We need a six-axis arc welding robot for small fabrication shops: brackets, frames and seat parts in mild steel, welded with CO2 or mixed gas. They can't find enough welders, and their jobs change too often for special machines. Plan on 800 a year. I'd like the works cost of the arm, with torch and feeder but without the cabinet, under €12,000.

Our cells are laid out for 1,411 mm of reach, from the turning axis to the wrist centre, and 4 kg at the flange. Count the torch on top of that 4 kg. The arm also carries the wire feeder; allow 10 kg for it. It should turn at least 150° each way, do 180°/s or more on the three main axes and 360°/s on the wrist, and come back to a point within ±0.1 mm. Keep the whole thing under 180 kg, so that a small shop crane can set it down. It stands in spatter and grinding dust, and works inside tight fixtures, so nothing may flap about and snag. If the torch hits something, the arm has to stop.

Some things are fixed. The floor plate is steel, 32 mm thick, tapped M16 right through on a 300 mm square. The cabinet exists and gives 200 V for servomotors, 24 V for brakes and 5 V for encoders. The welding set gives up to 350 A on 1.2 mm wire, and our torch cable is 28 mm over its sleeve. A fitter must be able to take off the wrist or the forearm without cutting the wiring. How you make it and who supplies what is up to you.

---

**What the arm has to hold**

The worst static case is the arm stretched out level, with 4 kg at the flange, 1.9 kg of torch and 10 kg of feeder. I estimate 492 N m at the shoulder (J2), 150 at the elbow (J3), 16.5 at the roll axis (J4) and 17.9 at the wrist bend (J5), all still to be tested. The other bad case is an emergency stop at full speed. I put its tipping moment on the foot at up to 6,100 N m, also an estimate.

For the reach I set the shoulder 160 mm ahead of the turning axis, the lower arm at 580, and the forearm at 640 with its line 200 above the elbow: 160 + 580 + √(200² + 640²) = 1,411 mm.

The elbow motor could sit at the shoulder and drive through a parallel link. That takes 6.5 kg of motor and 3.8 kg of reducer off the elbow, which saves 10.3 × 9.81 × 0.58 = 59 N m at J2. It also adds bars and bearings, and keeps the elbow from folding through. I put the motor at the elbow and let J3 turn 350°.

**The cable decides the forearm**

A torch cable outside the forearm would lie about 83 mm from the roll axis. Over J4's 310° it needs 83 × 5.41 = 449 mm of slack, which swings into the fixtures. So the cable runs through J4 and through the flange. It needs a 30 mm bore, with the leads of two wrist motors beside it. The J4 reducer is therefore a hollow strain wave unit with a 46 mm bore. Its 137 N m rating is well above the 87 N m peak; the bore chooses the size.

Between forearm and flange the cable must arch as J5 bends. A two-sided fork would be stiffer but would shut it in, so the wrist hangs on one side arm. That arm is an open channel for the J5 belt, with a 9 mm floor, and a channel is weak in twist. I bolt its cast cover on with 13 M5 screws, which makes it a box, about six times as stiff by my estimate. The price is that these screws need 5.7 kN each, and that the cover must go back on with the wrist hanging at zero.

**Six drives**

J1 to J3 take the shocks, so they get cycloidal reducers with built-in output bearings. J1's is hollow for the supply lines. The J2 motor gives 4.77 N m × 140 × 0.8 = 534 N m, against 492. J3 gives 2.15 × 120 × 0.8 = 206, against 150. J1 carries no weight and has 330.

Stock strain wave units at J4 and J5 serve the price, but they drag. At J4's 360°/s a 400 W motor gives 0.76 N m, which leaves (0.76 × 50/30 × 0.97 − 0.7) × 50 × 0.85 = 22 N m. That holds the 16.5 of weight, but leaves little for speeding up. With 600 W it is 49, and still 37 at the 420°/s that the gearing allows. J5 has 200 W, and its unit is rated at 22 N m. Toothed belts set both motors beside their axes and leave the bores free. The units' outputs stand only 1 mm proud, too little for a spigot, so two ground pins in their threads locate the next link.

For J6, a shaft from the forearm would need bevel gears in the space where the cable arches. I put a 100 W gearmotor on the wrist instead: 1.08 kg at about 100 mm from J5, or 1 N m. Its pinion drives teeth on the hollow flange. The teeth are thinned by 0.1 mm together, and the wire tip stands 135.5 mm off the axis, so plain gears would let the wire move 0.1 × 135.5 / 39 = 0.35 mm. The pinion is therefore split. One half is turned against the other at assembly until 0.09 of the 0.1 is gone, and clamped.

**Castings, sheet and turned parts**

At 800 a year, dies for links this large and hollow are hard to pay back, and weldments take too many hours. The links are sand cast round cores, with 1.5° of draft on most walls and 3 mm of stock on milled faces. The base is grey iron, which is cheap and heavy where weight does no harm. Turret, arm, elbow, forearm, wrist and the two large covers are aluminium A356; in iron the same walls would weigh 2.7 times as much and break the mass limit.

Sheet covers, brackets and motor plates are laser-cut steel. Gears are hobbed from 16MnCr5 and case hardened. Pulleys, cable tubes and rings are turned. Only the lead tray, sensor hood and silicone boot are moulded. Motors, reducers, bearings, feeder and shock sensor are bought.

**Seven lines and a live torch**

Harness, welding cable, gas hose and four motor leads rise through J1 in a 51 mm bore and fill 39% of it. A clamp in the base and the glands and plugs in the turret leave at least 490 mm free, so 170° of turn twists them 170 / 0.49 = 347° a metre; I specify lines made for 360°. Past J2 and J3 the first three hang in free loops. The leads of J5 and J6 wind in a flat tray behind J4. They part at plugs on the elbow cover, and J6's again at a coupling in the forearm.

The feeder stands on an insulating plate and bushes, because it is at welding voltage. The shock sensor opens its contact at 30 N on the nozzle, and the cabinet then cuts the drives. Insulator, boot, hood and sleeve cover the live sensor and neck. The feeder's four screws are live too, and their heads would stand bare under the bracket, where a cover from above doesn't reach, so each has a push-on silicone cap. The feeder itself has no cover. Whoever touches it while threading wire or teaching can get a shock, so before release it needs an insulating cover, and the welding set must be off whenever that cover is open; its clearance as the elbow turns, and the feed motor's heat under it, have to be worked out. The copper neck has 106 mm² of section, or 3.3 A/mm² at 350 A.

**Putting it together**

The turret, with its reducer, goes onto the base and is bolted from below. Then the base is anchored and the links follow outward, on J1 to J5 with the reducer before the motor. Lines, covers, feeder and torch come last. The J4 belt is the awkward service job: feeder with its bracket, plugs, elbow cover and tray all come off first.

**Check against the brief**

- Reach: met, 1,411 mm.
- Payload and feeder: not shown yet for J2, where 492 of 534 N m leaves 8% on an estimate. The parts must be weighed and the sum redone; if the margin goes, J2 needs a larger motor. The other drives hold the estimated loads; all are to be tested. J5 has 22 − 17.9 = 4.1 N m to spare, so the centre of the 4 kg may lie about 100 mm beyond the flange. The feeder's bracket sees 28 MPa of bending under 100 N, and its steel yields at 235; the jolt of an emergency stop comes on top and has to be worked out.
- Turn: met, ±170°. A soft steel pin stops it at 171°; after a runaway it is bent and must be renewed.
- Speed: the gearing gives 210°/s on J1 to J3, 420 on J4 and J5, and 600 on J6. Lifting the stretched arm at 180°/s takes 492 × 3.14 / 0.8 = 1.9 kW from a 1 kW motor, so it relies on short overload. J3 and J5 rely on it too. To be tested.
- ±0.1 mm: to be tested.
- Mass: met, 160 kg with torch and feeder.
- Floor plate: met. M16×45 anchors engage 25 mm. An emergency stop asks 6,100 / 0.424 plus a quarter of 3.1 kN of lift, 15.2 kN on one anchor. Tightened to 200 N m, each has 200 / (0.2 × 0.016) = 62 kN of preload.
- Cabinet supply: met for the six drives, whose motors, brakes and encoders use its voltages. The feeder and the shock sensor's circuit need another 24 V at 4 A from it; to be tested. The brief lists 24 V for brakes only, so the buyer has to be asked whether the cabinet can give this too; if not, a separate supply must be added.
- 350 A: sections and bought parts are chosen for it; heating is to be tested.
- Stop on a hit: the sensor covers the torch only. Stopping distance is to be tested.
- Spatter and dust: covers, seals and boot are there; to be tested.
- Snagging: the torch cable is inside J4 and the flange, but it arches in the open beside the wrist, and the supply loops hang beside the shoulder and behind the elbow. For the loops that is a miss: before release they need sprung guides that take up their slack, with a stroke still to be worked out, and these may cost some of J3's 350° and of J2's spare torque. The model still has neither these guides nor the feeder's insulating cover. To be tested in a fixture.
- Wiring: met; wrist and forearm come off at plugs.
- Cost: not costed, so the €12,000 isn't shown; suppliers' prices and shop hours have to be added up before release. Sand castings, stock reducers and laser-cut sheet serve it.

Weak spots that stay open: J3 to J6 have no hard stops and rely on the controller. The buyer must confirm that its axis limits are safety-rated, or stops must be added, for which J3 has no room unless it gives up some of its 350°. The torch cable has 690 mm where J5 takes 670 at −45°; if it pulls tight on the first arm, it must be longer or J5's range shorter. The wrist's motor box is down to a 3.6 mm wall beside the J5 face, which a shifted core would thin further; the foundry has to agree to it, or the wall must grow.

design.py (build123d, millimetres) builds the pieces and their assembly, and ends with product, the parts list, where each made piece names the folder of its shop programs. Its other words: bodies: what moves as one, the first standing still; joins: how the copies of a body hold; joints: a tree, each at 0 in the pose drawn; couples: gears, screws, belts and cables; cables: drawn only; order: each copy with the way it comes from, and how far; show: about six seconds of the product at work; stands: false if it is held, hung or bolted down; mounted: what a wall, door or bench holds; yearly: how many are made in a year; spec: the ratings, loads, sizes and flows of such a product; drives: what moves each axis; tools: tool points with their payload. Part 1 of 5:

FILE: design.py
"""Six-axis arc welding robot: 4 kg payload, 1,411 mm reach, torch cable through the roll axis and the flange.

The robot faces -X and its motors stand out toward -Y. Each casting and cover is drawn in the frame of its link,
whose origin is on that link's axis; motors, reducers, gears and screws are drawn along their own Z.
All screws are set with medium threadlocker. The J1 motor's flange and the gear cover are bedded in liquid gasket.
"""

import math
from dataclasses import dataclass, replace
from functools import cache

from build123d import *


# ---------------------------------------------------------------- axes and pose
SHOULDER = (-160, 430)  # J2: x and z
ARM_LENGTH = 580  # J2 to J3
ELBOW_OFFSET = 200  # J3 to the line of J4
FOREARM_LENGTH = 640  # J3 to J5, along J4
FLANGE_DROP = 190  # J5 to the flange face
TOOL_POINT = (135.5, 310)  # wire tip: across and along J6, from the flange
J2_POSE, J3_POSE, J5_POSE = 28, -24, 11
ANCHOR_DEPTH = 25  # thread of each anchor in the site's floor plate

FLOOR = Pos(0, 0, ANCHOR_DEPTH)  # top of the floor plate, on which the foot lies and from which heights count; the anchors' tips are at z = 0
ARM = FLOOR * Pos(SHOULDER[0], 0, SHOULDER[1]) * Rot(0, J2_POSE, 0)
ELBOW = ARM * Pos(0, 0, ARM_LENGTH) * Rot(0, J3_POSE, 0)
FOREARM = ELBOW * Pos(0, 0, ELBOW_OFFSET)
WRIST = FOREARM * Pos(-FOREARM_LENGTH, 0, 0) * Rot(0, J5_POSE, 0)

# ---------------------------------------------------------------- shop standards
DRAFT, LEAST_DRAFT = math.tan(math.radians(1.5)), math.tan(math.radians(1.05))
STOCK = 3  # on cast faces that are machined
LEAD_IN = 0.8  # chamfer on bores and spigots
SLIP, WIDE_SLIP = 0.04, 0.12  # play of a spigot, taken off the shaft; of one over 100 across
DOWEL_HEAD, DOWEL_TIGHT, DOWEL_PLAY = {5: 8, 6: 6, 8: 11}, 0.02, 0.05  # diamond pins: length of the head; the shank is so much over the hole, the head so much under
POINT, JIG_POINT, LARGEST_POINTED = 140, 118, 25  # angle of the drills; larger ones are flat
PITCH = {3: 0.5, 4: 0.7, 5: 0.8, 6: 1, 8: 1.25, 10: 1.5, 12: 1.75, 16: 2}
CORE_DRILL = {3: 2.5, 4: 3.3, 5: 4.2, 6: 5, 8: 6.8, 10: 8.5, 12: 10.2, 16: 14}
CLEARANCE = {3: 3.4, 4: 4.5, 5: 5.5, 6: 6.6, 8: 9, 10: 11, 12: 13.5, 16: 18}
HEAD = {3: (5.5, 2.5), 4: (7, 3), 5: (8.5, 4), 6: (10, 5), 8: (13, 6), 10: (16, 8), 12: (18, 10), 16: (24, 14)}  # ISO 4762: across, key
COUNTERBORE = {3: 6.5, 4: 7.5, 5: 9.5, 6: 11, 8: 15, 10: 18, 12: 20}
UP = (Align.CENTER, Align.CENTER, Align.MIN)
DOWN = (Align.CENTER, Align.CENTER, Align.MAX)
ONE = ((0, 0),)


# ---------------------------------------------------------------- drawing aids
def point(axis, h, u=0.0, v=0.0):
    """The point at h along an axis; u and v are the two other coordinates, in the order x, y, z."""
    return Vector({"X": (h, u, v), "Y": (u, h, v), "Z": (u, v, h)}[axis[-1]])


def sense(way):
    return -1 if way[0] == "-" else 1


def opposite(way):
    return "+-"[sense(way) > 0] + way[-1]


def facing(way, h, u=0.0, v=0.0, turn=0.0):
    """The place whose Z looks along way ("+X", "-Y", ...), and whose X is turned from u toward v."""
    return Location(Plane(point(way, h, u, v), x_dir=point(way, 0, *polar(1, turn)), z_dir=point(way, sense(way))))


def polar(r, angle, centre=(0, 0)):
    return centre[0] + r * math.cos(math.radians(angle)), centre[1] + r * math.sin(math.radians(angle))


def bolt_circle(pcd, count, first=0.0, centre=(0, 0)):
    return tuple(polar(pcd / 2, first + 360 * k / count, centre) for k in range(count))


def grid(us, vs):
    return tuple((u, v) for u in us for v in vs)


def oblong(u0, u1, v0, v1, r):
    """A rectangle with round corners, as circles for outline()."""
    return (u0 + r, v0 + r, r), (u1 - r, v0 + r, r), (u1 - r, v1 - r, r), (u0 + r, v1 - r, r)


def corners(circles, inset=0.0):
    """For each of the circles (u, v, r), taken anticlockwise: its radius and the angles at which the outline meets and leaves it."""
    normals = [math.degrees(math.atan2(b[1] - a[1], b[0] - a[0]) - math.acos((a[2] - b[2]) / math.dist(a[:2], b[:2]))) for a, b in zip(circles, (*circles[1:], circles[0]))]
    turns = [(normals[k] - normals[k - 1]) % 360 - 360 * (c[2] < 0) for k, c in enumerate(circles)]
    return [(c[:2], c[2] - inset, normals[k - 1], normals[k - 1] + turns[k]) for k, c in enumerate(circles)]


def outline(axis, h, circles, inset=0.0):
    """The wire of arcs and tangents round circles (u, v, r) at level h; a negative r is a hollow corner."""
    if len(circles) == 1:
        return Wire.make_circle(circles[0][2] - inset, Plane(facing("+" + axis[-1], h, *circles[0][:2])))
    arcs = [[point(axis, h, *polar(r, a, centre)) for a in (a0, (a0 + a1) / 2, a1)] for centre, r, a0, a1 in corners(circles, inset)]
    return Wire([edge for arc, after in zip(arcs, arcs[1:] + arcs[:1]) for edge in (Edge.make_three_point_arc(*arc), Edge.make_line(arc[2], after[0]))])


def prism(axis, circles, h0, h1, inset=0.0):
    return Solid.extrude(Face(outline(axis, h0, circles, inset)), point(axis, h1 - h0))


def slab(axis, circles, h0, h1, parting, edges=(0, 0), inset=0.0, draft=DRAFT):
    """A cast block from h0 up to h1, drafted both ways from the parting; edges: the radii round its two ends."""
    widest = min(max(parting, h0), h1)
    block = Solid.make_loft([outline(axis, h, circles, inset + draft * abs(h - widest)) for h in sorted({h0, widest, h1})], ruled=True)
    for end, radius in zip((0, -1), edges):
        if radius:
            block = block.fillet(radius, block.faces().sort_by(Axis((0, 0, 0), point(axis, 1)))[end].edges())
    return block


def flowing(axis, sections, inset=0.0):
    """A smooth body through sections (level, circles)."""
    return Solid.make_loft([outline(axis, h, circles, inset) for h, circles in sections])


def swelling(axis, sections, middle, inset=0.0):
    """The same, with each section faired into two splines through its points on 32 rays from a middle."""
    faired = []
    for h, circles in sections:
        wire = outline(axis, h, circles, inset)
        rays = [Edge.make_line(point(axis, h, *middle), point(axis, h, *end)) for end in bolt_circle(wire.length, 32, 0, middle)]
        spots = [wire.distance_to_with_closest_points(ray)[1] for ray in rays] * 2
        faired.append(Wire([Edge.make_spline(spots[k:k + 17], [(spots[end + 1] - spots[end - 1]) / 2 for end in (k, k + 16)], parameters=list(range(17)), scale=False) for k in (0, 16)]))
    return Solid.make_loft(faired)


def spun(axis, profile, centre=(0, 0)):
    """A body of revolution from corners (diameter, level), or (diameter, level, radius) where a corner is rounded."""
    spots = [point(axis, p[1], centre[0] + p[0] / 2, centre[1]) for p in profile]
    section = Face(Wire.make_polygon(spots))
    for spot, p in zip(spots, profile):
        if len(p) > 2:
            section = section.fillet_2d(p[2], [min(section.vertices(), key=lambda v: (Vector(v) - spot).length)])
    return Solid.revolve(section, 360, Axis(point(axis, 0, *centre), point(axis, 1)))


def chamfered(profile):
    """A turned profile whose corners (diameter, level, size) are broken at 45 degrees."""
    out = []
    for k, p in enumerate(profile):
        for q in (profile[k - 1], profile[(k + 1) % len(profile)]) if len(p) > 2 else ():
            share = p[2] / math.hypot((q[0] - p[0]) / 2, q[1] - p[1])
            out.append((p[0] + (q[0] - p[0]) * share, p[1] + (q[1] - p[1]) * share))
        out += [p] * (len(p) == 2)
    return out


def turned(axis, profile, centre=(0, 0)):
    return spun(axis, chamfered(profile), centre)


@dataclass(frozen=True)
class Flat:
    """A milled face that looks along way: all within the circles is cut from top down to at."""
    way: str
    at: float
    top: float
    circles: tuple

    def solids(self):
        return [prism(self.way, self.circles, self.at, self.top)]


@dataclass(frozen=True)
class Bore:
    """A stepped bore that opens along way: steps (diameter, floor) from the mouth inward. Those in fits are H7, with a lead-in."""
    way: str
    centre: tuple
    mouth: float
    steps: tuple
    fits: tuple = ()

    def solids(self):
        s, top = sense(self.way), self.mouth
        profile = [(0, top)]
        for d, floor in self.steps:
            profile += [(d + 2 * LEAD_IN, top), (d, top - s * LEAD_IN)] if d in self.fits else [(d, top)]
            profile.append((d, top := floor))
        return [spun(self.way, profile + [(0, top)], self.centre)]


@dataclass(frozen=True)
class Holes:
    """Like holes drilled from the side way. kind: "drilled", "flat", "reamed" or "tapped"; over: stock above the mouth that they clear too."""
    way: str
    mouth: float
    spots: tuple
    d: float
    depth: float
    kind: str = "drilled"
    over: float = 0.0
    pitch: float = 0.0
    jig: bool = False  # reamed in a jig: to the floor, behind a plain twist drill

    @property
    def lead(self):
        return self.pitch or PITCH[self.d]

    @property
    def drill(self):
        """Diameter and full depth of the drilled hole."""
        if self.kind == "tapped":
            return self.d - self.pitch if self.pitch else CORE_DRILL[self.d], self.depth + 2.5 * self.lead
        return (self.d - 0.2, self.depth + (not self.jig)) if self.kind == "reamed" else (self.d, self.depth)

    def places(self):
        return [facing(self.way, self.mouth, *spot) for spot in self.spots]

    def solids(self):
        (d, depth), s = self.drill, sense(self.way)
        cone = 0 if self.kind == "flat" or d > LARGEST_POINTED else d / 2 / math.tan(math.radians((JIG_POINT if self.jig else POINT) / 2))
        profile = [(0, -self.over), (self.d, -self.over), (self.d, self.depth), *[(d, self.depth), (d, depth)] * (d < self.d), (0, depth + cone)]
        return [spun(self.way, [(a, self.mouth - s * b) for a, b in dict.fromkeys(profile)], spot) for spot in self.spots]


@dataclass(frozen=True)
class Screws:
    """Socket screws whose heads look along way and bear at seat; their thread begins at face."""
    d: int
    length: int
    way: str
    seat: float
    face: float
    spots: tuple

    def places(self):
        return [facing(self.way, self.seat, *spot) for spot in self.spots]

    def clear(self, beyond=0.5):
        return Holes(self.way, self.seat, self.spots, CLEARANCE[self.d], abs(self.seat - self.face) + beyond)

    def sunk(self, mouth, over=0.0):
        return Holes(self.way, mouth, self.spots, COUNTERBORE[self.d], abs(mouth - self.seat), "flat", over)

    def tapped(self, depth=0.0):
        return Holes(self.way, self.face, self.spots, self.d, depth or self.length - abs(self.seat - self.face) + 2 * PITCH[self.d], "tapped")


@dataclass(frozen=True)
class Dowels:
    """Pins that clock a joint about its spigot at centre. They sit deep in the face that looks along way, their X pointing away from the spigot, and the mating piece takes the rest of their length."""
    d: int
    length: int
    way: str
    face: float
    deep: float
    spots: tuple
    centre: tuple = (0, 0)

    def places(self):
        return [facing(self.way, self.face - sense(self.way) * self.deep, u, v, math.degrees(math.atan2(v - self.centre[1], u - self.centre[0]))) for u, v in self.spots]

    def seat(self):
        return Holes(self.way, self.face, self.spots, self.d, self.deep, "reamed")

    def mate(self):
        return Holes(opposite(self.way), self.face, self.spots, self.d, self.length - self.deep + 0.5, "flat")


@dataclass(frozen=True)
class Locators:
    """Two ground pins, screwed for good into two threads of a face that looks along way. A reamed hole on one and a slot on the other centre and clock the mating piece."""
    thread: int
    d: int  # and height
    way: str
    face: float
    spots: tuple  # one above the other

    def places(self):
        return [facing(self.way, self.face, *spot) for spot in self.spots]

    def mates(self, way, mouth, depth):
        u, v = self.spots[1]
        return Holes(way, mouth, self.spots[:1], self.d, depth, "reamed"), Flat(way, mouth - sense(way) * depth, mouth, ((u, v - 0.5, self.d / 2), (u, v + 0.5, self.d / 2)))


def cuts(*features):
    return [solid for feature in features for solid in feature.solids()]


def machined(*setups):
    """What the mill takes away in these set-ups, feature by feature."""
    return [feature.solids() for setup in setups for feature in setup]


# ---------------------------------------------------------------- drives: bought units
@dataclass(frozen=True)
class Servo:
    """A 200 V servomotor: flange face at z = 0, shaft toward +Z."""
    watts: int
    frame: int  # square
    pilot: int
    pcd: int
    shaft: tuple  # diameter, length
    lengths: tuple  # of stator case, brake and encoder


J1_MOTOR = Servo(800, 130, 110, 145, (22, 35), (78, 34, 24))
J2_MOTOR = Servo(1000, 130, 110, 145, (22, 35), (88, 36, 26))
J3_MOTOR = Servo(450, 130, 110, 145, (22, 35), (78, 36, 26))
J4_MOTOR = Servo(600, 60, 50, 70, (14, 30), (74, 44, 19))  # its brake is round, like the encoder's cap
J5_MOTOR = Servo(200, 60, 50, 70, (11, 20), (44, 32, 22))
J6_MOTOR = Servo(100, 42, 30, 46, (8, 18), (48, 22, 16))
SMALL_FLANGE, FLAT_DEPTH = 6, 0.5  # J4 and J5 motors: flange thickness, depth of the flat on the shaft
MOTOR_FLANGE, MOTOR_CORNER = 12, 82  # main motors: flange thickness, radius over its corners
J2_RECESS, J3_RECESS = 180, 168  # in which they stand
MOTOR_SOCKET, SOCKET_THREAD = (29, 63), (17, 1, 10)  # on the terminal box, from the axis; M17 x 1, length
ROUND_PLUG, FLAT_PLUG = (21, 24, 26), (26, 20, 10)  # angled, on the main motors: diameter, height, reach of its outlet; on the wrist motors: width, length, height
KEY = (6, 20, 3.5)  # DIN 6885 A on the main motors: square, length, depth in the shaft


@dataclass(frozen=True)
class Cycloid:
    """A two-stage cycloidal reducer: the fixed carrier's face at z = 0, crank gears at the far end, the case as output."""
    carrier: int
    body: int
    flange: tuple  # diameter, from, to
    case_screws: tuple  # thread, pcd, count
    carrier_screws: tuple  # thread, pcd
    gears: tuple  # from, to
    module: float
    teeth: tuple  # of the input pinion, and of a crank gear
    torque: tuple  # rated at 5 rpm, and peak, N m

    def carrier_spots(self, centre=(0, 0)):
        """Three screws between each two cranks."""
        return tuple(spot for aside in (-32, 0, 32) for spot in bolt_circle(self.carrier_screws[1], CRANKS, 180 / CRANKS + aside, centre))


J2_REDUCER = Cycloid(114, 135, (159, 31, 45), (6, 147, 16), (10, 88), (55, 64), 0.8, (20, 70), (570, 1029))  # 140 to 1
J3_REDUCER = Cycloid(94, 113, (133, 27, 39), (5, 123, 16), (8, 72), (52, 60), 0.8, (18, 54), (340, 612))  # 120 to 1
PINS, CRANKS = 40, 3
PINION_HUB, INPUT_SEAL, SEAL_AT = 35, (35, 47, 7), 6  # the seal begins so far from the motor's flange
O_RING, O_GROOVE = 2, (2.8, 1.55)  # cord; width and depth of its groove: squeezed a fifth
O_RINGS = {"J1": 193, "J2": 131, "J3": 109, "J1 carrier": 100, "Carrier": 45, "Tube": 56, "Neck": 16}  # bores
PLUG_RING, PINION_RING = (10.2, 14, 1), (5.2, 9, 1)  # DIN 7603, copper: bore, outside, thickness
INLET_PLUG, GREASE_HOLE = (10, 1, 8), 5  # DIN 906, flush: thread, pitch, length


def carrier_dowel(r, way, face, centre=(0, 0), side=1):
    """Between two groups of the carrier's screws."""
    return Dowels(6, 16, way, face, 10, (polar(r.carrier_screws[1] / 2, side * 360 / CRANKS, centre),), centre)


def grease_inlet(way, mouth, spot, depth):
    """A gallery that is tapped for a flush plug."""
    d, pitch, length = INLET_PLUG
    return Holes(way, mouth, (spot,), d, length + 2, "tapped", 1, pitch), Holes(way, mouth - sense(way) * (length + 2), (spot,), d - pitch, depth - length - 2, jig=True)


def hub_inlet(centre, radius, motor_face):
    """From the rear of a hub to the room behind the input seal. New grease goes in there, and drives the old through the reducer and out at the arm's plugs."""
    spot, step = (motor_face + SEAL_AT + INPUT_SEAL[2] + 4, centre[1]), 56
    return *grease_inlet("+X", centre[0] + radius, spot, radius - step), Holes("+X", centre[0] + step, (spot,), GREASE_HOLE, step - PINION_HUB / 2, jig=True)


def case_dowel(r, way, face, centre=(0, 0), side=1):
    """Midway between two of the case's screws."""
    return Dowels(5, 16, way, face, 8, (polar(r.case_screws[1] / 2, side * 180 / r.case_screws[2], centre),), centre)


@dataclass(frozen=True)
class StrainWave:
    """A closed, greased, hollow strain wave unit: seat of the flange at z = 0, output toward +Z."""
    size: int
    ratio: int
    torque: int  # rated, N m
    flange: tuple  # diameter, thickness
    screws: tuple  # thread, pcd, count
    body: int
    depth: float
    output: tuple  # diameter, level of its face
    output_screws: tuple
    shaft: tuple  # outside, bore
    end: tuple  # of the input: diameter, level
    input_screws: tuple


J4_REDUCER = StrainWave(40, 50, 137, (175, 14), (6, 158, 12), 140, 40, (118, 30), (6, 88, 12), (55, 46), (64, -48), (4, 55, 6))
J5_REDUCER = StrainWave(17, 80, 22, (84, 7), (3, 74, 12), 64, 28.5, (54, 20), (3, 40, 12), (24, 19), (32, -35.5), (3, 25.5, 6))
INPUT_THREAD = 4.5  # depth of the threads in their input
LOCATED = (3, 8)  # their output stands only 1 proud, too little for a spigot: these two of its threads, 150 degrees apart, take pins


def output_spots(w, *places):
    """Of the twelve threads in a unit's output."""
    return tuple(bolt_circle(*w.output_screws[1:], 15)[k] for k in places)


# J1: hollow cycloidal reducer, in the frame of the floor
DECK = 52  # the base's seat
J1_CARRIER = (170, 83, 110)  # diameter, bore, top
J1_CASE = (190, 60, 106)  # diameter, from, to
J1_FLANGE = (232, 74, 92)
J1_SLEEVE = (82, 63, 123)  # input: diameter, bore, top
J1_RATIO = 32.54
J1_MODULE, J1_PINION_TEETH, J1_GEAR_TEETH = 2, 22, 78
J1_GEAR_FACE = (121, 133)
J1_MOTOR_AT = (J1_MODULE * (J1_PINION_TEETH + J1_GEAR_TEETH) / 2, 0)
J1_TUBE = (60, 54, 42, 164)  # outside, bore, from, to
J1_LINER = (51, 4)  # an acetal bush in each end of the tube: bore, and thickness of the collar that rounds its mouth
LINER_BARB, LINER_GROOVE = (54.8, 3), (55.2, 8)  # the barb round each bush's inner end snaps into a groove in the middle of the tube: diameter, length
J1_SEAL = (60, 75, 8)


@dataclass(frozen=True)
class Supply:
    """A line that runs from the base to the elbow, and the gland that grips it."""
    d: int
    thread: int
    flats: int

    def seat(self, way, mouth, spot, depth):
        return Holes(way, mouth, (spot,), self.thread, depth, "tapped", pitch=GLAND_PITCH)


GLAND_PITCH, GLAND_THREAD, GLAND_BODY = 1.5, 8, 26
HARNESS, WELDING_CABLE, GAS_HOSE = SUPPLIES = Supply(22, 32, 36), Supply(16, 25, 30), Supply(8, 16, 20)  # six leads in a braided sleeve; 70 mm2 of copper; 8 x 5. All are made for torsion: 360 degrees a metre

# ---------------------------------------------------------------- base
FOOT, FOOT_HEIGHT, ANCHOR_PITCH = 345, 18, 300
DRUM, DRUM_HEIGHT, BASE_WALL = 333, 148, 17
BOX_END, BOX_HALF, BOX_TOP, BOX_FRONT = 282, 97, 171, 192
DECK_UNDER = 38
WELL_FLOOR = DECK_UNDER + BASE_WALL
SHEET, PLATE, PANEL_SHEET = 2, 4, 4
SPOT_FACE = FOOT_HEIGHT - 1
ANCHOR_WASHER = (17, 30, 3)  # ISO 7089, 300 HV: bore, across, thickness
ANCHOR_GRIP = SPOT_FACE + ANCHOR_WASHER[2]
# The anchors, ISO 4762 M16 x 45 of class 10.9, are tightened to 200 N m in the site's steel floor plate, which is 32 thick and tapped M16 through
ANCHORS = Screws(16, ANCHOR_GRIP + ANCHOR_DEPTH, "+Z", ANCHOR_GRIP, 0, grid(*[(-ANCHOR_PITCH / 2, ANCHOR_PITCH / 2)] * 2))
J1_CARRIER_PCD, J1_CASE_PCD = 131, 212
J1_CARRIER_SCREWS = Screws(10, 30, "-Z", DECK_UNDER + 1, DECK, bolt_circle(J1_CARRIER_PCD, 9, 20))
J1_TUBE_SCREWS = Screws(4, 12, "+Z", DECK + 4, DECK, bolt_circle(72, 4, 45))
LID_SCREWS = Screws(5, 10, "+Z", BOX_TOP + SHEET, BOX_TOP, grid((BOX_FRONT + 11, BOX_END - 11), (-83, 83)))
PANEL_SCREWS = Screws(5, 12, "+X", BOX_END + PANEL_SHEET, BOX_END, grid((-83, 83), (22, 85, 148)))
INDEX_FACE = -DRUM / 2 + 4
INDEX_SCREWS = Screws(6, 12, "-X", INDEX_FACE - 6, INDEX_FACE, grid((-15, 15), (137,)))
EARTH_SCREW = Screws(10, 16, "-Y", -BOX_HALF, 2 - BOX_HALF, ((240, 34),))
DRAINS = Holes("+Z", WELL_FLOOR, bolt_circle(250, 4, 45), 8, BASE_WALL + 1)  # through the deck
GAUGE_PIN = 6  # an axis is at its zero when the gauge's pins enter the reamed holes of both links
J1_BASE_ZERO = Holes("-X", INDEX_FACE, ((0, INDEX_SCREWS.spots[0][1]),), GAUGE_PIN, 10, "reamed", jig=True)
J1_RISER = Holes("+Z", DECK, ((11, 35),), GREASE_HOLE, 8)  # new grease comes up under the reducer, and drives the old out at the turret's plugs
J1_INLET = grease_inlet("+Y", DRUM / 2 - 1.5, (J1_RISER.spots[0][0], DECK - 9), DRUM / 2 - 1.5 - J1_RISER.spots[0][1])
BASE_JIG = (DRAINS, INDEX_SCREWS.tapped(13), J1_BASE_ZERO, *J1_INLET)
J1_CARRIER_DOWEL = Dowels(8, 20, "+Z", DECK, 9, (polar(J1_CARRIER_PCD / 2, 0),))
FOOT_DOWELS = Holes("-Z", 0, grid((-120,), (-155, 155)), 10, FOOT_HEIGHT + 0.5, "reamed")  # they find the floor plate again
CLIP_HOLES = Holes("-Y", 3 - BOX_HALF, ((232, 150), (264, 78)), 5, 5, "tapped", 3)  # for the clips of the cabinet's cables
# J1's stop is a steel pin that runs in the well and meets a ridge a degree past each end of the range. It bears the drive's 980 N m (190 of 450 N m of bending). In a runaway it
# folds at 760 N m, takes up the 550 J of arm and rotor within 42 degrees of its own and 9 of J1, and is renewed
STOP_RADIUS, STOP_ANGLE, STOP_PIN = 132, 171, (22, 35, 55)  # the pin's diameter, free length and length in the turret
STOP_RIDGE = (STOP_RADIUS * math.sin(math.radians(STOP_ANGLE)) - STOP_PIN[0] / 2, WELL_FLOOR + 11)  # half its thickness, top
STOP_LUG_RADIUS = STOP_RADIUS + 18
# A split block in the box holds all seven lines, so that J1 twists them over their whole way from here to the turret's glands
BOX_FLOOR, CLAMP_AT, CLAMP_THICKNESS, CLAMP_HALF = 7, 201, 15, 19.5
CLAMP_LINE = BOX_FLOOR + CLAMP_HALF
CLAMPED = {"J2 power": (-56, 10), "J2 encoder": (-44, 5), "harness": (-26, HARNESS.d), "J1 encoder": (-8, 5), "J1 power": (3, 8), "welding": (20, WELDING_CABLE.d), "gas": (37, GAS_HOSE.d)}  # y, diameter
LINE_CLAMP_SCREWS = Screws(5, 45, "+Z", CLAMP_LINE + CLAMP_HALF, BOX_FLOOR, grid((CLAMP_AT + CLAMP_THICKNESS / 2,), (-68, 48)))
BASE_CUTS = {
    "-Z": (Flat("-Z", 0, -STOCK - 1, oblong(-FOOT / 2 - 5, BOX_END + 10, -FOOT / 2 - 5, FOOT / 2 + 5, 12)),
           J1_CARRIER_SCREWS.sunk(DECK_UNDER, 1), J1_CARRIER_SCREWS.clear(STOCK + 1), Holes("-Z", 0, ANCHORS.spots, CLEARANCE[ANCHORS.d], FOOT_HEIGHT + 0.5), FOOT_DOWELS,
           Holes("-Z", 0, LINE_CLAMP_SCREWS.spots, LINE_CLAMP_SCREWS.d, BOX_FLOOR + 2, "tapped")),
    "+Z": (Flat("+Z", BOX_TOP, BOX_TOP + STOCK + 1, oblong(BOX_FRONT - 6, BOX_END + 8, -BOX_HALF - 5, BOX_HALF + 5, 12)),
           Bore("+Z", (0, 0), DECK + 7, ((190, DECK + 4), (J1_CARRIER[0], DECK), (J1_TUBE[0], DECK_UNDER - 1)), (J1_CARRIER[0], J1_TUBE[0])),
           Holes("+Z", FOOT_HEIGHT, ANCHORS.spots, 32, FOOT_HEIGHT - SPOT_FACE, "flat", 1), Flat("+Z", 126, DRUM_HEIGHT + 1, oblong(INDEX_FACE - 30, INDEX_FACE, -52, 52, 12)),
           J1_TUBE_SCREWS.tapped(), LID_SCREWS.tapped(), J1_CARRIER_DOWEL.seat(), J1_RISER),
    "+X": (Flat("+X", BOX_END, BOX_END + STOCK + 6, oblong(-BOX_HALF - 5, BOX_HALF + 5, -8, BOX_TOP + 8, 12)),
           Flat("+X", BOX_END - 16, BOX_END, oblong(-72, 72, 24, 150, 12)), PANEL_SCREWS.tapped()),
    "-Y": (Holes("-Y", -BOX_HALF, EARTH_SCREW.spots, 22, 2, "flat", 1), EARTH_SCREW.tapped(18), CLIP_HOLES),
}

# ---------------------------------------------------------------- turret
SKIRT, SKIRT_LOW, SKIRT_HIGH = 362, 151, 176
TURRET_FLOOR, TURRET_TOP, TURRET_WALL = 164, 304, 8
CHAMBER_TOP = 141  # of J1's grease chamber
CHEEK_NEAR, CHEEK_FAR, J2_MOTOR_FACE, J2_CARRIER_FACE = -16, 52, 0, 25
TOWER = ((8, -72, 24), (126, -76, 20), (157, -46, 24), (159, 0, 24), (157, 46, 24), (126, 72, 20))  # from above, round the J1 motor
HATCH = ((-10, -58, 14), (120, -64, 14), (154, -44, 16), (154, 44, 16), (120, 64, 14), (-10, 58, 14))
TURRET_LID = ((-30, -68, 10), (10, -76, 18), (128, -78, 18), (166, -44, 18), (166, 44, 18), (128, 74, 18), (-30, 74, 10))
MOTOR_PAD, TUB_FLOOR = oblong(8, 167, -67, 67, 32), TURRET_FLOOR - 4
GUSSET_PLAY = 4  # along J2: the tub's far edge is cast back from the way of the lower arm's gusset
CHEEK_ROOM = oblong(-184, -76, 270, 326, 14)  # from the side
CHEEK = ((-152, 188, 12), (-72, 188, 12), (-142, 430, 92), (-158, 518, 36), (-190, 522, 32), (*SHOULDER, 108), (-278, 312, -55))
TUB_PLAN, TOWER_LIP = ((-232, -17, 14), *TOWER, (-232, 66, 14)), ((96, -72, 20), (134, -83, 20), (167, -50, 24), (170, 0, 24), (167, 50, 24), (134, 72, 20), (96, 66, 20))
TUB_ROOM = ((-126, TURRET_FLOOR + 6, 10), (120, TURRET_FLOOR + 6, 10), (220, TURRET_FLOOR + 70, 10), (220, TURRET_TOP - 22, 10), (-172, TURRET_TOP - 22, 10))  # from the side
TUB_SIDE = ((-148, 180, 12), (210, 180, 12), (210, TURRET_TOP + STOCK - 10, 12), (-60, TURRET_TOP + STOCK + 42, -40), (-214, 331, 12))
SLING_LUG = ((-212, 232, 14), (-156, 200, 12), (-150, 292, 12), (-220, 292, 12))
J1_CASE_SCREWS = Screws(10, 35, "-Z", J1_FLANGE[1], J1_FLANGE[2], bolt_circle(J1_CASE_PCD, 8, 22.5))
J1_CASE_DOWEL = Dowels(8, 20, "-Z", J1_FLANGE[2], 10, (polar(J1_CASE_PCD / 2, 180),))
J1_STOP_SEAT = Holes("-Z", J1_FLANGE[2], ((-STOP_RADIUS, 0),), STOP_PIN[0], STOP_PIN[2] + 1, "reamed")
J1_STOP_VENT = Holes("-Z", J1_FLANGE[2], J1_STOP_SEAT.spots, 6, TUB_FLOOR - J1_FLANGE[2] + 1)
J1_STOP_LUG, J1_STOP_HALF = oblong(-STOP_LUG_RADIUS - 10, -100, J1_FLANGE[2] - STOCK, SKIRT_LOW + 4, 4), 36
J1_MOTOR_SCREWS = Screws(8, 25, "+Z", TURRET_FLOOR + MOTOR_FLANGE, TURRET_FLOOR, bolt_circle(J1_MOTOR.pcd, 4, 45, J1_MOTOR_AT))
TURRET_LID_SCREWS = Screws(5, 8, "+Z", TURRET_TOP + SHEET, TURRET_TOP, ((-33, -68), (64, -86), (178, -30), (178, 30), (128, 85), (-33, 76)))
J2_MOTOR_SCREWS = Screws(8, 25, "-Y", J2_MOTOR_FACE - MOTOR_FLANGE, J2_MOTOR_FACE, bolt_circle(J2_MOTOR.pcd, 4, 45, SHOULDER))
J2_CARRIER_SCREWS = Screws(10, 25, "-Y", J2_CARRIER_FACE - 10, J2_CARRIER_FACE, J2_REDUCER.carrier_spots(SHOULDER))
TURRET_PLUGS = Holes("+Z", TURRET_FLOOR, grid((22,), (-48, 48)), 10, TURRET_FLOOR - CHAMBER_TOP + 2, "tapped", pitch=1)  # grease out
SLING_HOLES = Holes("-Y", 0, ((-218, 288), (-208, 268)), 8, 14, "tapped", 0.5)
GLAND_FACE = 84
TURRET_GLANDS = tuple(line.seat("+Y", GLAND_FACE, (x, 256), 12) for line, x in zip(SUPPLIES, (-82, -38, -4)))
J2_CARRIER_DOWEL = carrier_dowel(J2_REDUCER, "+Y", J2_CARRIER_FACE, SHOULDER)
J2_INLET = hub_inlet(SHOULDER, 109, J2_MOTOR_FACE)
J1_TURRET_ZERO = Holes("-X", 0.5 - SKIRT / 2, ((0, SKIRT_LOW + 11),), GAUGE_PIN, 10, "reamed", jig=True)
J2_ZERO = (-36, 110)  # from J2, with the arm upright
J2_CHEEK_ZERO = Holes("-Y", CHEEK_NEAR, ((SHOULDER[0] + J2_ZERO[0], SHOULDER[1] + J2_ZERO[1]),), 8, CHEEK_FAR - CHEEK_NEAR + 0.5, "reamed", 0.5)
CHEEK_HOLES = [(Pos(SHOULDER[0], 36, SHOULDER[1]) * Rot(0, -angle, 0), Holes("+X", 108, ONE, 8, 12, "tapped")) for angle in (158, 176)]  # on the cheek's front edge, for a user's cable clamp
J2_BUFFER = Holes("-X", -178, ((114, 244),), 8, 14, "tapped")  # the lower arm meets its buffer a degree past the forward end of J2
J2_REAR_BUFFER = Holes("+Z", 285, ((100, 124),), 8, 14, "tapped")  # and this one a degree past the rear end
REAR_LUG, REAR_LUG_END = oblong(80, 120, 250, J2_REAR_BUFFER.mouth + STOCK, 6), 144
STOP_LUG, STOP_LUG_END = oblong(J2_BUFFER.mouth - STOCK, -138, 223, 266, 10), 134


def motor_seat(centre, mouth, face, recess, carrier):
    """The recess, pilot and seal seat of a main motor that stands toward -Y."""
    return Bore("-Y", centre, mouth, ((recess, face), (J2_MOTOR.pilot, face + 5), (INPUT_SEAL[1], face + SEAL_AT + INPUT_SEAL[2]), (PINION_HUB + 4, carrier + 1)), (J2_MOTOR.pilot, INPUT_SEAL[1]))


def carrier_seat(centre, mouth, face, reducer):
    return Bore("+Y", centre, mouth, ((reducer.body + 5, face + 4), (reducer.carrier, face)), (reducer.carrier,))


TURRET_CUTS = {
    "-Z": (Flat("-Z", J1_FLANGE[2], J1_FLANGE[2] - STOCK - 3, ((0, 0, STOP_LUG_RADIUS + 3),)),
           Bore("-Z", (0, 0), J1_FLANGE[2], ((J1_CASE[0], J1_CASE[2] + 2), (J1_CARRIER[0] + 4, CHAMBER_TOP), (J1_SEAL[1], CHAMBER_TOP + J1_SEAL[2]), (J1_TUBE[0] + 4, TURRET_FLOOR + STOCK + 1)), (J1_CASE[0], J1_SEAL[1])),
           J1_CASE_SCREWS.tapped(), J1_CASE_DOWEL.seat(), J1_STOP_SEAT, J1_STOP_VENT),
    "+Z": (Flat("+Z", TURRET_TOP, TURRET_TOP + 2 * STOCK, oblong(-46, 200, -110, 110, 12)),
           Flat("+Z", TURRET_FLOOR, TURRET_FLOOR + STOCK + 1, MOTOR_PAD),
           Bore("+Z", J1_MOTOR_AT, TURRET_FLOOR, ((J1_MOTOR.pilot, TURRET_FLOOR - 5), (54, J1_CASE[2] + 2))),
           J1_MOTOR_SCREWS.tapped(), TURRET_PLUGS, TURRET_LID_SCREWS.tapped(),
           Flat("+Z", J2_REAR_BUFFER.mouth, J2_REAR_BUFFER.mouth + STOCK + 1, oblong(68, 132, 104, 156, 11)), J2_REAR_BUFFER),
    "-Y": (motor_seat(SHOULDER, CHEEK_NEAR - 1, J2_MOTOR_FACE, J2_RECESS, J2_CARRIER_FACE), J2_MOTOR_SCREWS.tapped(),
           J2_CARRIER_SCREWS.sunk(J2_MOTOR_FACE + 5, 1), J2_CARRIER_SCREWS.clear(), SLING_HOLES, J2_CHEEK_ZERO),
    "+Y": (carrier_seat(SHOULDER, CHEEK_FAR + 1, J2_CARRIER_FACE, J2_REDUCER), Flat("+Y", 94, STOP_LUG_END + 1, oblong(J2_BUFFER.mouth - 30, J2_BUFFER.mouth, 208, 280, 11)),
           Flat("+Y", GLAND_FACE, GLAND_FACE + 6, oblong(-106, 12, 233, 279, 12)), J2_CARRIER_DOWEL.seat(), *TURRET_GLANDS),
    "jig": (J2_BUFFER, J1_TURRET_ZERO, *J2_INLET),
}

# ---------------------------------------------------------------- lower arm
ARM_INNER, ARM_PARTING, HUB_FACE, ARM_PAD, ARM_WALL = 95, 103, 105, 188, 10
J3_MOTOR_FACE, J3_CARRIER_FACE = 12, 34
J2_HUB = (82, J2_CARRIER_FACE + J2_REDUCER.flange[2])  # radius, face
J3_HUB = (69, J3_CARRIER_FACE + J3_REDUCER.flange[2])
# level, front, back, outer side, radius of the outer corners
ARM_ROWS = ((4, -80, 80, 122, 9), (66, -74, 96, 152, 18), (128, -53, 111, 174, 22), (190, -32, 119, 183, 24), (252, -19, 121, 185, 24), (314, -11, 121, 185, 24),
            (376, -7, 121, 184, 24), (438, -13, 120, 178, 22), (500, -34, 108, 156, 18), (562, -46, 64, 120, 9))
ARM_RAMP = ((HUB_FACE + 10.5, -40, 10), (230, -40, 10), (230, 128, 10), (HUB_FACE + 20.5, 33, 20))  # down to the J2 hub, from the front
ARM_SLOT = oblong(36, 80, 128, 462, 20)
ARM_LID = oblong(22, 94, 200, 400, 12)
J2_CASE_SCREWS = Screws(6, 40, "+Y", HUB_FACE - 7, J2_HUB[1], bolt_circle(*J2_REDUCER.case_screws[1:]))
J3_CASE_SCREWS = Screws(5, 35, "+Y", HUB_FACE - 7, J3_HUB[1], bolt_circle(*J3_REDUCER.case_screws[1:], 0, (0, ARM_LENGTH)))
ARM_LID_SCREWS = Screws(5, 10, "+Y", ARM_PAD + SHEET, ARM_PAD, grid((29, 87), (212, 300, 388)))
ARM_PLUGS = Holes("+Y", HUB_FACE, grid((0,), (-38, 38, ARM_LENGTH - 30, ARM_LENGTH + 30)), 10, 16, "tapped", pitch=1)  # grease out
SADDLE_PITCH, SADDLES = 60, (((42, 210), -18), ((55, 412), 40))  # middle and slant
SADDLE_SCREWS = Screws(6, 12, "-Y", ARM_INNER + 6, ARM_INNER + 12, tuple(polar(r * SADDLE_PITCH / 2, a, c) for c, a in SADDLES for r in (-1, 1)))
SADDLE_PADS, PAD_HEIGHT = (((*SADDLE_SCREWS.spots[1], 18), (74, 168, 18)), ((*SADDLE_SCREWS.spots[3], 14), (66, 422, 14))), 1  # low bosses round the rear screws
J3_BUFFER = Holes("-X", -23, ((124, 484),), 8, 14, "tapped")  # J3 turns 350 degrees, which leaves no room for a stop: the controller limits it, and this buffer only guards the arm
J2_CASE_DOWEL, J3_CASE_DOWEL = case_dowel(J2_REDUCER, "-Y", J2_HUB[1]), case_dowel(J3_REDUCER, "-Y", J3_HUB[1], (0, ARM_LENGTH))
J3_ZERO = 78  # below J3, with the arm upright and the forearm level
ARM_ZEROS = (Holes("-Y", 92, (J2_ZERO,), J2_CHEEK_ZERO.d, 8, "reamed", 4), Holes("-Y", 80, ((0, ARM_LENGTH - J3_ZERO),), GAUGE_PIN, 10, "reamed", 3))
# The supply lines pass a holder beside J3, and hang in loops behind its motor; from there they wind round the hub either way
HOLDER_PAD, HOLDER_SHEET = 160, 5
HOLDER_SCREWS = Screws(8, 20, "+Y", HOLDER_PAD + HOLDER_SHEET, HOLDER_PAD, grid((44, 76), (502,)))
HOLDER_GLANDS = tuple(line.seat("+Y", HOLDER_SCREWS.seat, polar(95, angle, (0, ARM_LENGTH)), HOLDER_SHEET + 2 * GLAND_PITCH) for line, angle in zip(SUPPLIES, (30, 4, -17)))


def case_seat(centre, face, carrier, reducer):
    """A hub's spigot bore on a reducer's case, and the room for the crank gears."""
    return Bore("-Y", centre, face, ((reducer.body, carrier + reducer.gears[0] + 1), (reducer.body - 4, carrier + reducer.gears[1] + 2), (14, carrier + reducer.gears[1] + 7.5)), (reducer.body,))


ARM_CUTS = {
    "-Y": (Flat("-Y", J2_HUB[1], J2_HUB[1] - STOCK - 1, ((0, 0, J2_HUB[0] + 6),)), Flat("-Y", J3_HUB[1], J3_HUB[1] - STOCK - 1, ((0, ARM_LENGTH, J3_HUB[0] + 6),)),
           case_seat((0, 0), J2_HUB[1], J2_CARRIER_FACE, J2_REDUCER), case_seat((0, ARM_LENGTH), J3_HUB[1], J3_CARRIER_FACE, J3_REDUCER),
           SADDLE_SCREWS.sunk(ARM_INNER, PAD_HEIGHT + 1), SADDLE_SCREWS.clear(), Holes("-Y", ARM_INNER, SADDLE_SCREWS.spots, 20, 0.8, "flat", PAD_HEIGHT + 1),
           J2_CASE_DOWEL.seat(), J3_CASE_DOWEL.seat(), *ARM_ZEROS),
    "+Y": (Flat("+Y", ARM_PAD, ARM_PAD + STOCK + 1, oblong(14, 102, 190, 410, 12)),
           Flat("+Y", HUB_FACE, HUB_FACE + STOCK + 1, ((0, 0, 52),)), Flat("+Y", HUB_FACE, HUB_FACE + STOCK + 1, ((0, ARM_LENGTH, 44),)),
           J2_CASE_SCREWS.sunk(HUB_FACE, 2), J2_CASE_SCREWS.clear(1), J3_CASE_SCREWS.sunk(HUB_FACE, 2), J3_CASE_SCREWS.clear(STOCK + 0.5), ARM_PLUGS, ARM_LID_SCREWS.tapped(),
           Flat("+Y", 107, 166, oblong(-64, J3_BUFFER.mouth, 452, 510, 11)),
           Flat("+Y", HOLDER_PAD, HOLDER_PAD + 2 * STOCK, oblong(22, 98, 484, 524, 11)), HOLDER_SCREWS.tapped()),
    "-X": (J3_BUFFER,),
}

# ---------------------------------------------------------------- elbow housing and its cover
BELT_PITCH, BELT_WIDTH = 5, 9  # HTD 5M


@dataclass(frozen=True)
class BeltStage:
    teeth: int  # of the belt
    driven: int
    driver: int
    angle: float  # at which the motor lies, seen from the reducer

    @property
    def radii(self):
        return [n * BELT_PITCH / math.tau for n in (self.driven, self.driver)]

    @property
    def centres(self):
        r1, r2 = self.radii
        free = self.teeth * BELT_PITCH - math.pi * (r1 + r2)
        return (free + math.sqrt(free ** 2 - 8 * (r1 - r2) ** 2)) / 4


J4_BELT, J5_BELT = BeltStage(75, 50, 30, 237), BeltStage(148, 26, 25, -4.5)
J4_EARS = (54, 112)  # of the motor's plate: radius, and angle from the belt's line
J4_AXIS = (0, ELBOW_OFFSET)
J4_MOTOR_AT = polar(J4_BELT.centres, J4_BELT.angle, J4_AXIS)
J4_SEAT, ELBOW_BACK, ELBOW_FAR, BARREL = -166, -96, 92, 202
ELBOW_HUB, ELBOW_HUB_SIDES, BRACKET_PAD = 90, (-6, 57), 91
NECK = ((-40, -20, 42), (-70, 58, 12), (-150, 82, 12), (-160, -8, -70))
NECK_SIDE, NECK_NOTCH = -26, oblong(-110, 20, -80, 22, 6)  # where it stands proud of the hub, the neck ends bluntly beside the motor's recess
NECK_WEB = ((-10, 60, 28), (-100, 82, 10), (-60, 40, 20))
NECK_POCKET = ((-90, 46, 8), (-75, 62, 8), (-106, 61, 8))
BELT_CASE = oblong(J4_SEAT + 2, ELBOW_BACK + STOCK, 72, 170, 14)  # from the side
CHIN = ((-166, 76, 12), (-130, 76, 12), (-130, 98, 7), (-199, 98, 7), (-197, 89, 7))
BELT_WINDOW = ((*J4_MOTOR_AT, 33), (*J4_AXIS, 66))
ELBOW_RIM = ((*J4_MOTOR_AT, 52), (*J4_AXIS, 90))
COVER_LAND = (ELBOW_RIM[0], (0, J4_MOTOR_AT[1] - 2, ELBOW_RIM[0][2]), ELBOW_RIM[1])  # under the whole of the cover's rim, run on to the parting
ELBOW_COVER_BACK, MOTOR_HOOD_BACK, COVER_WALL = -58, 2, 4.5
J4_SCREWS = Screws(6, 25, "-X", J4_SEAT - J4_REDUCER.flange[1], J4_SEAT, bolt_circle(*J4_REDUCER.screws[1:], 15, J4_AXIS))

J3_MOTOR_SCREWS = Screws(8, 25, "-Y", J3_MOTOR_FACE - MOTOR_FLANGE, J3_MOTOR_FACE, bolt_circle(J3_MOTOR.pcd, 4, 45))
J3_CARRIER_SCREWS = Screws(8, 20, "-Y", J3_CARRIER_FACE - 8, J3_CARRIER_FACE, J3_REDUCER.carrier_spots())
ELBOW_COVER_SCREWS = Screws(5, 30, "+X", ELBOW_BACK + 20, ELBOW_BACK, tuple(polar(82, a, J4_AXIS) for a in (5, 62, 118, 175, 330)))
J4_PLATE_SCREWS = Screws(4, 12, "+X", ELBOW_BACK + PLATE, ELBOW_BACK, tuple(polar(J4_EARS[0], J4_BELT.angle + side * J4_EARS[1], J4_MOTOR_AT) for side in (-1, 1)))
J4_TIP_RELIEFS = Holes("+X", ELBOW_BACK, tuple(polar(J4_MOTOR.pcd / 2, J4_BELT.angle + side * 45, J4_MOTOR_AT) for side in (-1, 1)), 9, 2, "flat")  # under the motor's screws
TRAY_WALL = 2.5
TRAY_SCREWS = Screws(4, 10, "+X", ELBOW_BACK + TRAY_WALL, ELBOW_BACK, tuple(polar(76.5, a, J4_AXIS) for a in (100, 150, 348)))
BRACKET_SHEET = 5
BRACKET_SCREWS = Screws(6, 16, "+Z", BRACKET_PAD + BRACKET_SHEET, BRACKET_PAD, grid((22, 42), (18, 44)))
ELBOW_BLANKS = Screws(6, 10, "-Y", -94, -94, ((-126, 132), (-154, 200), (-110, 156)))  # they close blind seats for a user's cable clamps; the J4 unit is greased for life
J3_CARRIER_DOWEL = carrier_dowel(J3_REDUCER, "+Y", J3_CARRIER_FACE)
J3_INLET = hub_inlet((0, 0), ELBOW_HUB - 1, J3_MOTOR_FACE)
J3_ELBOW_ZERO = Holes("-Y", J3_MOTOR_FACE, ((0, -J3_ZERO),), GAUGE_PIN, ELBOW_HUB_SIDES[1] - J3_MOTOR_FACE + 0.5, "reamed")
ELBOW_CUTS = {
    "-X": (Flat("-X", J4_SEAT, J4_SEAT - 41, ((*J4_AXIS, BARREL / 2 + 0.8),)),
           Bore("-X", J4_AXIS, J4_SEAT, ((J4_REDUCER.body, J4_SEAT + 26),), (J4_REDUCER.body,)), J4_SCREWS.tapped()),
    "+X": (Flat("+X", ELBOW_BACK, ELBOW_BACK + STOCK + 1, ((*J4_MOTOR_AT, 53.5), (0, ELBOW_OFFSET + 3, 95), (-76, 150, 32))),
           ELBOW_COVER_SCREWS.tapped(), J4_PLATE_SCREWS.tapped(), J4_TIP_RELIEFS, TRAY_SCREWS.tapped(10)),
    "-Y": (motor_seat((0, 0), -27, J3_MOTOR_FACE, J3_RECESS, J3_CARRIER_FACE), J3_MOTOR_SCREWS.tapped(), J3_CARRIER_SCREWS.sunk(J3_MOTOR_FACE + 5, 1), J3_CARRIER_SCREWS.clear(),
           ELBOW_BLANKS.sunk(-BARREL / 2, 1), ELBOW_BLANKS.tapped(), J3_ELBOW_ZERO),
    "+Y": (Flat("+Y", ELBOW_FAR, BARREL / 2 + 1, oblong(-180, -80, 140, 260, 12)), carrier_seat((0, 0), ELBOW_HUB_SIDES[1] + 1, J3_CARRIER_FACE, J3_REDUCER), J3_CARRIER_DOWEL.seat()),
    "+Z": (Flat("+Z", BRACKET_PAD, BRACKET_PAD + STOCK + 1, oblong(0, 76, -16, 68, 12)), BRACKET_SCREWS.tapped()),
}

# ---------------------------------------------------------------- forearm and its cover
J4_OUTPUT = J4_SEAT - J4_REDUCER.output[1]
ROOT_BACK, ROOT_SEAT, ROOT_INNER, NOSE = J4_OUTPUT - 1, J4_OUTPUT - 12, J4_OUTPUT - 22, -258
ROOT, NOSE_OUTER, NOSE_BORE = 138, 116, 91
J4_TUBE, J4_FLANGE, ROOT_BORE = (45, ELBOW_BACK - 6), 124, 62  # cable tube: outside, shoulder; output flange
SIDE_INNER, SIDE_PARTING, SIDE_RIM, SIDE_OUTER, SIDE_WALL = 53, 60, 78, 105, 5.5
J5_AXIS = (-FOREARM_LENGTH, 0)
J5_SEAT, J5_HUB = 50, 46
J5_MOTOR_AT, J5_MOTOR_FACE = polar(J5_BELT.centres, J5_BELT.angle, J5_AXIS), SIDE_RIM
SIDE = ((*J5_AXIS, J5_HUB), (-470, -199, -150), (-315, -12, 70), (-252, -30, 42), (-252, 30, 42), (-330, -75, 151))
# Ahead of the belly the side arm alone carries the wrist: there the belt room leaves it two wide rims
BELT_ROOM, SIDE_FLOOR = ((*J5_AXIS, 30), (-470, -199, -166), (-315, -12, 64.5), (-252, -30, 36.5), (-252, 30, 36.5), (-325, 30, 40.5), (-420, 153, -100)), 9
# the belly swells from the side arm toward the middle, round the J5 motor: level, circles
BELLY = ((SIDE_PARTING + 0.5, ((-440, -4, 32), (-332, -24, 55), (-300, -44, 32), (-318, -4, 44))),
         (40, ((-402, -14, 30), (-338, -32, 43), (-306, -46, 27), (-315, -14, 32))),
         (23, ((-376, -15, 30), (-344, -37, 35), (-309, -45, 26), (-315, -12, 28))),
         (6, ((-360, -14, 28), (-347, -39, 30), (-313, -43, 25), (-316, -12, 26))),
         (-10, ((-350, -13, 26), (-346, -38, 28), (-318, -40, 24), (-319, -12, 25))),
         (-27, ((-341, -17, 26), (-341, -31, 27), (-328, -31, 26), (-328, -17, 26))))
BELLY_MIDDLE = (-345, -24)
BELLY_MOUTH = (BELLY[0][0], ((-440, -2, 30), (-332, -21.5, 52.5), *BELLY[0][1][2:]))  # its hollow opens inside the lower rim
POCKET_FLOOR, POCKET_PLAY = J5_MOTOR_FACE - sum(J5_MOTOR.lengths) - 1.5, 2
J4_OUTPUT_SCREWS = Screws(6, 12, "-X", J4_OUTPUT - 5, J4_OUTPUT, output_spots(J4_REDUCER, *[k for k in range(12) if k not in LOCATED]))
J4_LOCATORS = Locators(6, 8, "-X", J4_OUTPUT, output_spots(J4_REDUCER, *LOCATED))
ROOT_SCREWS = Screws(6, 20, "-X", ROOT_INNER, ROOT_SEAT, tuple(polar(38, angle) for angle in (60, 120, 180, 210, 300)))  # four lie clear of the belly
DRIVER_WAY = Holes("-X", -412, ROOT_SCREWS.spots[-1:], 11, 136)  # the fifth is driven through it before the J5 motor goes in; two caps close it
DRIVER_CAPS, CAP_LENGTH = (("-X", -380), ("+X", -292)), 5
ROOT_DOWEL = Dowels(6, 16, "+X", ROOT_SEAT, 6, ((52, 0),))
J5_SCREWS = Screws(3, 14, "-Y", J5_SEAT - J5_REDUCER.flange[1], J5_SEAT, bolt_circle(*J5_REDUCER.screws[1:], 15, J5_AXIS))
SIDE_SCREW_SPOTS = ((-679, 0), (-622, 39), (-622, -37), (-580, 44), (-520, 49), (-410, 61), (-300, 66), (-218, 30), (-218, -30), (-290, -71), (-392, -57), (-556, -40), (-590, -39))
SIDE_SCREWS = Screws(5, 30, "+Y", SIDE_RIM + 20, SIDE_RIM, SIDE_SCREW_SPOTS)  # the cover closes the side arm to a box, and they grip it against the twist of J4
J5_EARS = ((10, -42), (46, 8), (-20, 42))  # of the motor's plate, from the motor
J5_PLATE_SCREWS = Screws(4, 12, "+Y", J5_MOTOR_FACE + PLATE, J5_MOTOR_FACE, tuple((J5_MOTOR_AT[0] + x, J5_MOTOR_AT[1] + z) for x, z in J5_EARS))
# One screened hybrid lead goes to each wrist motor. J6's parts at a coupling, which a P-clip holds; from there on two wide clips only guide it past the belt, so that J5 twists 430 mm of it
WRIST_LEAD, LEAD_CLIP, COUPLING, CLIP_TAIL, CLIP_PAD = 7, 10, (14, 30), 2, 65  # coupling: diameter, length of each half
LEAD_CLIP_SCREWS = Screws(4, 8, "+Y", CLIP_PAD + CLIP_TAIL, CLIP_PAD, ((-450, 38), (-536, 14), (-330, 60)))
LEAD_WINDOW = ((-242, 30), (-252, SIDE_INNER + SIDE_WALL))  # stepped where the leads turn forward: front edge, level
KEEL = ((-325, -64, 16), (-226, -56, 9))
GUIDE_SCREW_AT, GUIDE_ANGLES = -249, (125, 235)  # radial set screws: x, and angles about J4
GAUGE_HOLES = grid((-203, -222), GUIDE_ANGLES)  # tapped M5, for the zeroing gauge: x, angle
FOREARM_CUTS = {
    "+Y": (Flat("+Y", SIDE_RIM, SIDE_RIM + STOCK + 1, oblong(-695, -200, -90, 85, 12)),
           SIDE_SCREWS.tapped(), J5_PLATE_SCREWS.tapped(), Holes("+Y", CLIP_PAD + STOCK, LEAD_CLIP_SCREWS.spots, 18, STOCK, "flat"), LEAD_CLIP_SCREWS.tapped(7.5)),
    "-Y": (Flat("-Y", J5_SEAT, J5_SEAT - STOCK - 1, ((*J5_AXIS, J5_HUB + 5),)), Bore("-Y", J5_AXIS, J5_SEAT, ((J5_REDUCER.body, SIDE_RIM + 0.5),), (J5_REDUCER.body,)), J5_SCREWS.tapped()),
    "+X": (Flat("+X", ROOT_BACK, ROOT_BACK + STOCK + 1, oblong(-80, 80, -80, 80, 12)),
           Bore("+X", (0, 0), ROOT_BACK, ((J4_FLANGE, ROOT_SEAT), (ROOT_BORE, ROOT_INNER - STOCK - 1)), (J4_FLANGE,)),
           Holes("+X", ROOT_SEAT, ROOT_SCREWS.spots, CLEARANCE[6], ROOT_SEAT - ROOT_INNER + STOCK), ROOT_DOWEL.seat()),
}
J5_FOREARM_ZERO = Holes("+Z", J5_HUB + 0.2, ((J5_AXIS[0], SIDE_PARTING + 1),), GAUGE_PIN, 7, "reamed", jig=True)
ROOT_SPOT_FACE = (88, ROOT_INNER - STOCK - 1, ROOT_INNER)  # under the heads, cut from behind: diameter, from, to

# ---------------------------------------------------------------- wrist body
J5_OUTPUT = J5_SEAT - J5_REDUCER.output[1]
WEB_INNER, WEB_PARTING, WEB_OUTER = 17, 20, 48
HOUSING, HOUSING_LOW, HOUSING_HIGH = 100, -180, -134
WRIST_BOX = (28, 97, -38, 24)  # front, back, near side, top
J6_MODULE, J6_GEAR_TEETH, J6_PINION_TEETH, GEARHEAD_RATIO = 1, 78, 42, 25
J6_MOTOR_AT = (J6_MODULE * (J6_GEAR_TEETH + J6_PINION_TEETH) / 2, 0)
J6_BEARING, J6_BEARING_LOW, NIP = (60, 76, 8), -160, 0.2  # slim crossed rollers, which stand NIP proud of their seats for the clamps
GEARHEAD_FACE, GEARHEAD = -148, (42, 26, 32, 48)  # square, pilot, pcd, length
J6_TEETH_FACE, J6_SEAL, FLANGE_BORE = (-178, -169), (70, 78, 5), 40
WEB = ((-14, -150, 22), (60, -150, 12), (60, 0, 20), (0, 0, J5_HUB + 2), (-136, -95, -100))
HOUSING_FRONT = (-20.6, WEB_PARTING, 30)
WRIST_PLAN = ((0, 0, HOUSING / 2), (86, -25, 14), (87.5, WEB_PARTING, 14), (86, 36, 14), HOUSING_FRONT)
WEB_LID = ((-24, -112, 10), (16.5, -112, 10), (16.5, 28, 10), (-8, 8, 32))
WRIST_SCREWS = Screws(3, 12, "-Y", J5_OUTPUT - 8, J5_OUTPUT, output_spots(J5_REDUCER, *[k for k in range(1, 11) if k not in LOCATED]))
WEB_LID_SCREWS = Screws(4, 8, "-Y", WEB_INNER - SHEET, WEB_INNER, ((-27, -46), (-27, -108), (2, 33)))
BOX_LID_SCREWS = Screws(4, 10, "+X", WRIST_BOX[1] + SHEET, WRIST_BOX[1], grid((-29, 35), (-158, 16)))
RETAINER_SCREWS = Screws(3, 10, "-Z", J6_BEARING_LOW - 3, J6_BEARING_LOW + NIP, bolt_circle(83, 6, 30))
GEARHEAD_SCREWS = Screws(3, 16, "-Z", J6_BEARING_LOW, GEARHEAD_FACE, bolt_circle(GEARHEAD[2], 4, 45, J6_MOTOR_AT))
GEAR_COVER_SCREWS = Screws(4, 12, "-Z", HOUSING_LOW - 2.5, HOUSING_LOW, ((42, -37), (87, -27), (87, 38), (42, 41), (-33, 38)))
GUARD_SCREWS = Screws(4, 16, "+Z", HOUSING_HIGH + 8, HOUSING_HIGH, tuple(polar(42, a) for a in (190, 280)))
WRIST_PLUGS = Holes("+Y", 47.5, grid((-16, J6_MOTOR_AT[0]), (-170,)), 10, 10, "tapped", pitch=1)  # grease in and out of the J6 gears
GREASE_WAY = Holes("+Y", WRIST_PLUGS.mouth, WRIST_PLUGS.spots[1:], 5, 26)
WRIST_PORT = Holes("-Y", WRIST_BOX[2] + 2, ((44, -10),), 10, 10, "tapped", pitch=1)  # at which the motor box is leak tested
J5_LOCATORS = Locators(3, 4, "-Y", J5_OUTPUT, output_spots(J5_REDUCER, *LOCATED))
J5_TUBE, J5_COLLAR = (17.5, 15, 98), (32, J5_OUTPUT - 1.5)  # keeps the J6 lead off the spinning shaft: outside, bore, end; its collar is shut in between reducer and wrist
# The lead sweeps out of the tube through a channel under the web cover, and a rubber bush grips it in the box's wall. Tube, channel and hole pass its coupling
LEAD_WAY, LEAD_BUSH = Holes("+X", 38, ((WEB_INNER + 4, 0),), J5_TUBE[1], 15), (WRIST_BOX[0] + 1, 7)  # bush: from, length
LEAD_CHANNEL = Flat("-Y", J5_COLLAR[1] - 1, WEB_INNER, oblong(0, WRIST_BOX[0] - 1.2, -8.8, 8.8, 8.5))
J5_WRIST_ZERO = Holes("+Z", J5_HUB + 2, ((0, WEB_PARTING + 7),), GAUGE_PIN, 8, "reamed", jig=True)
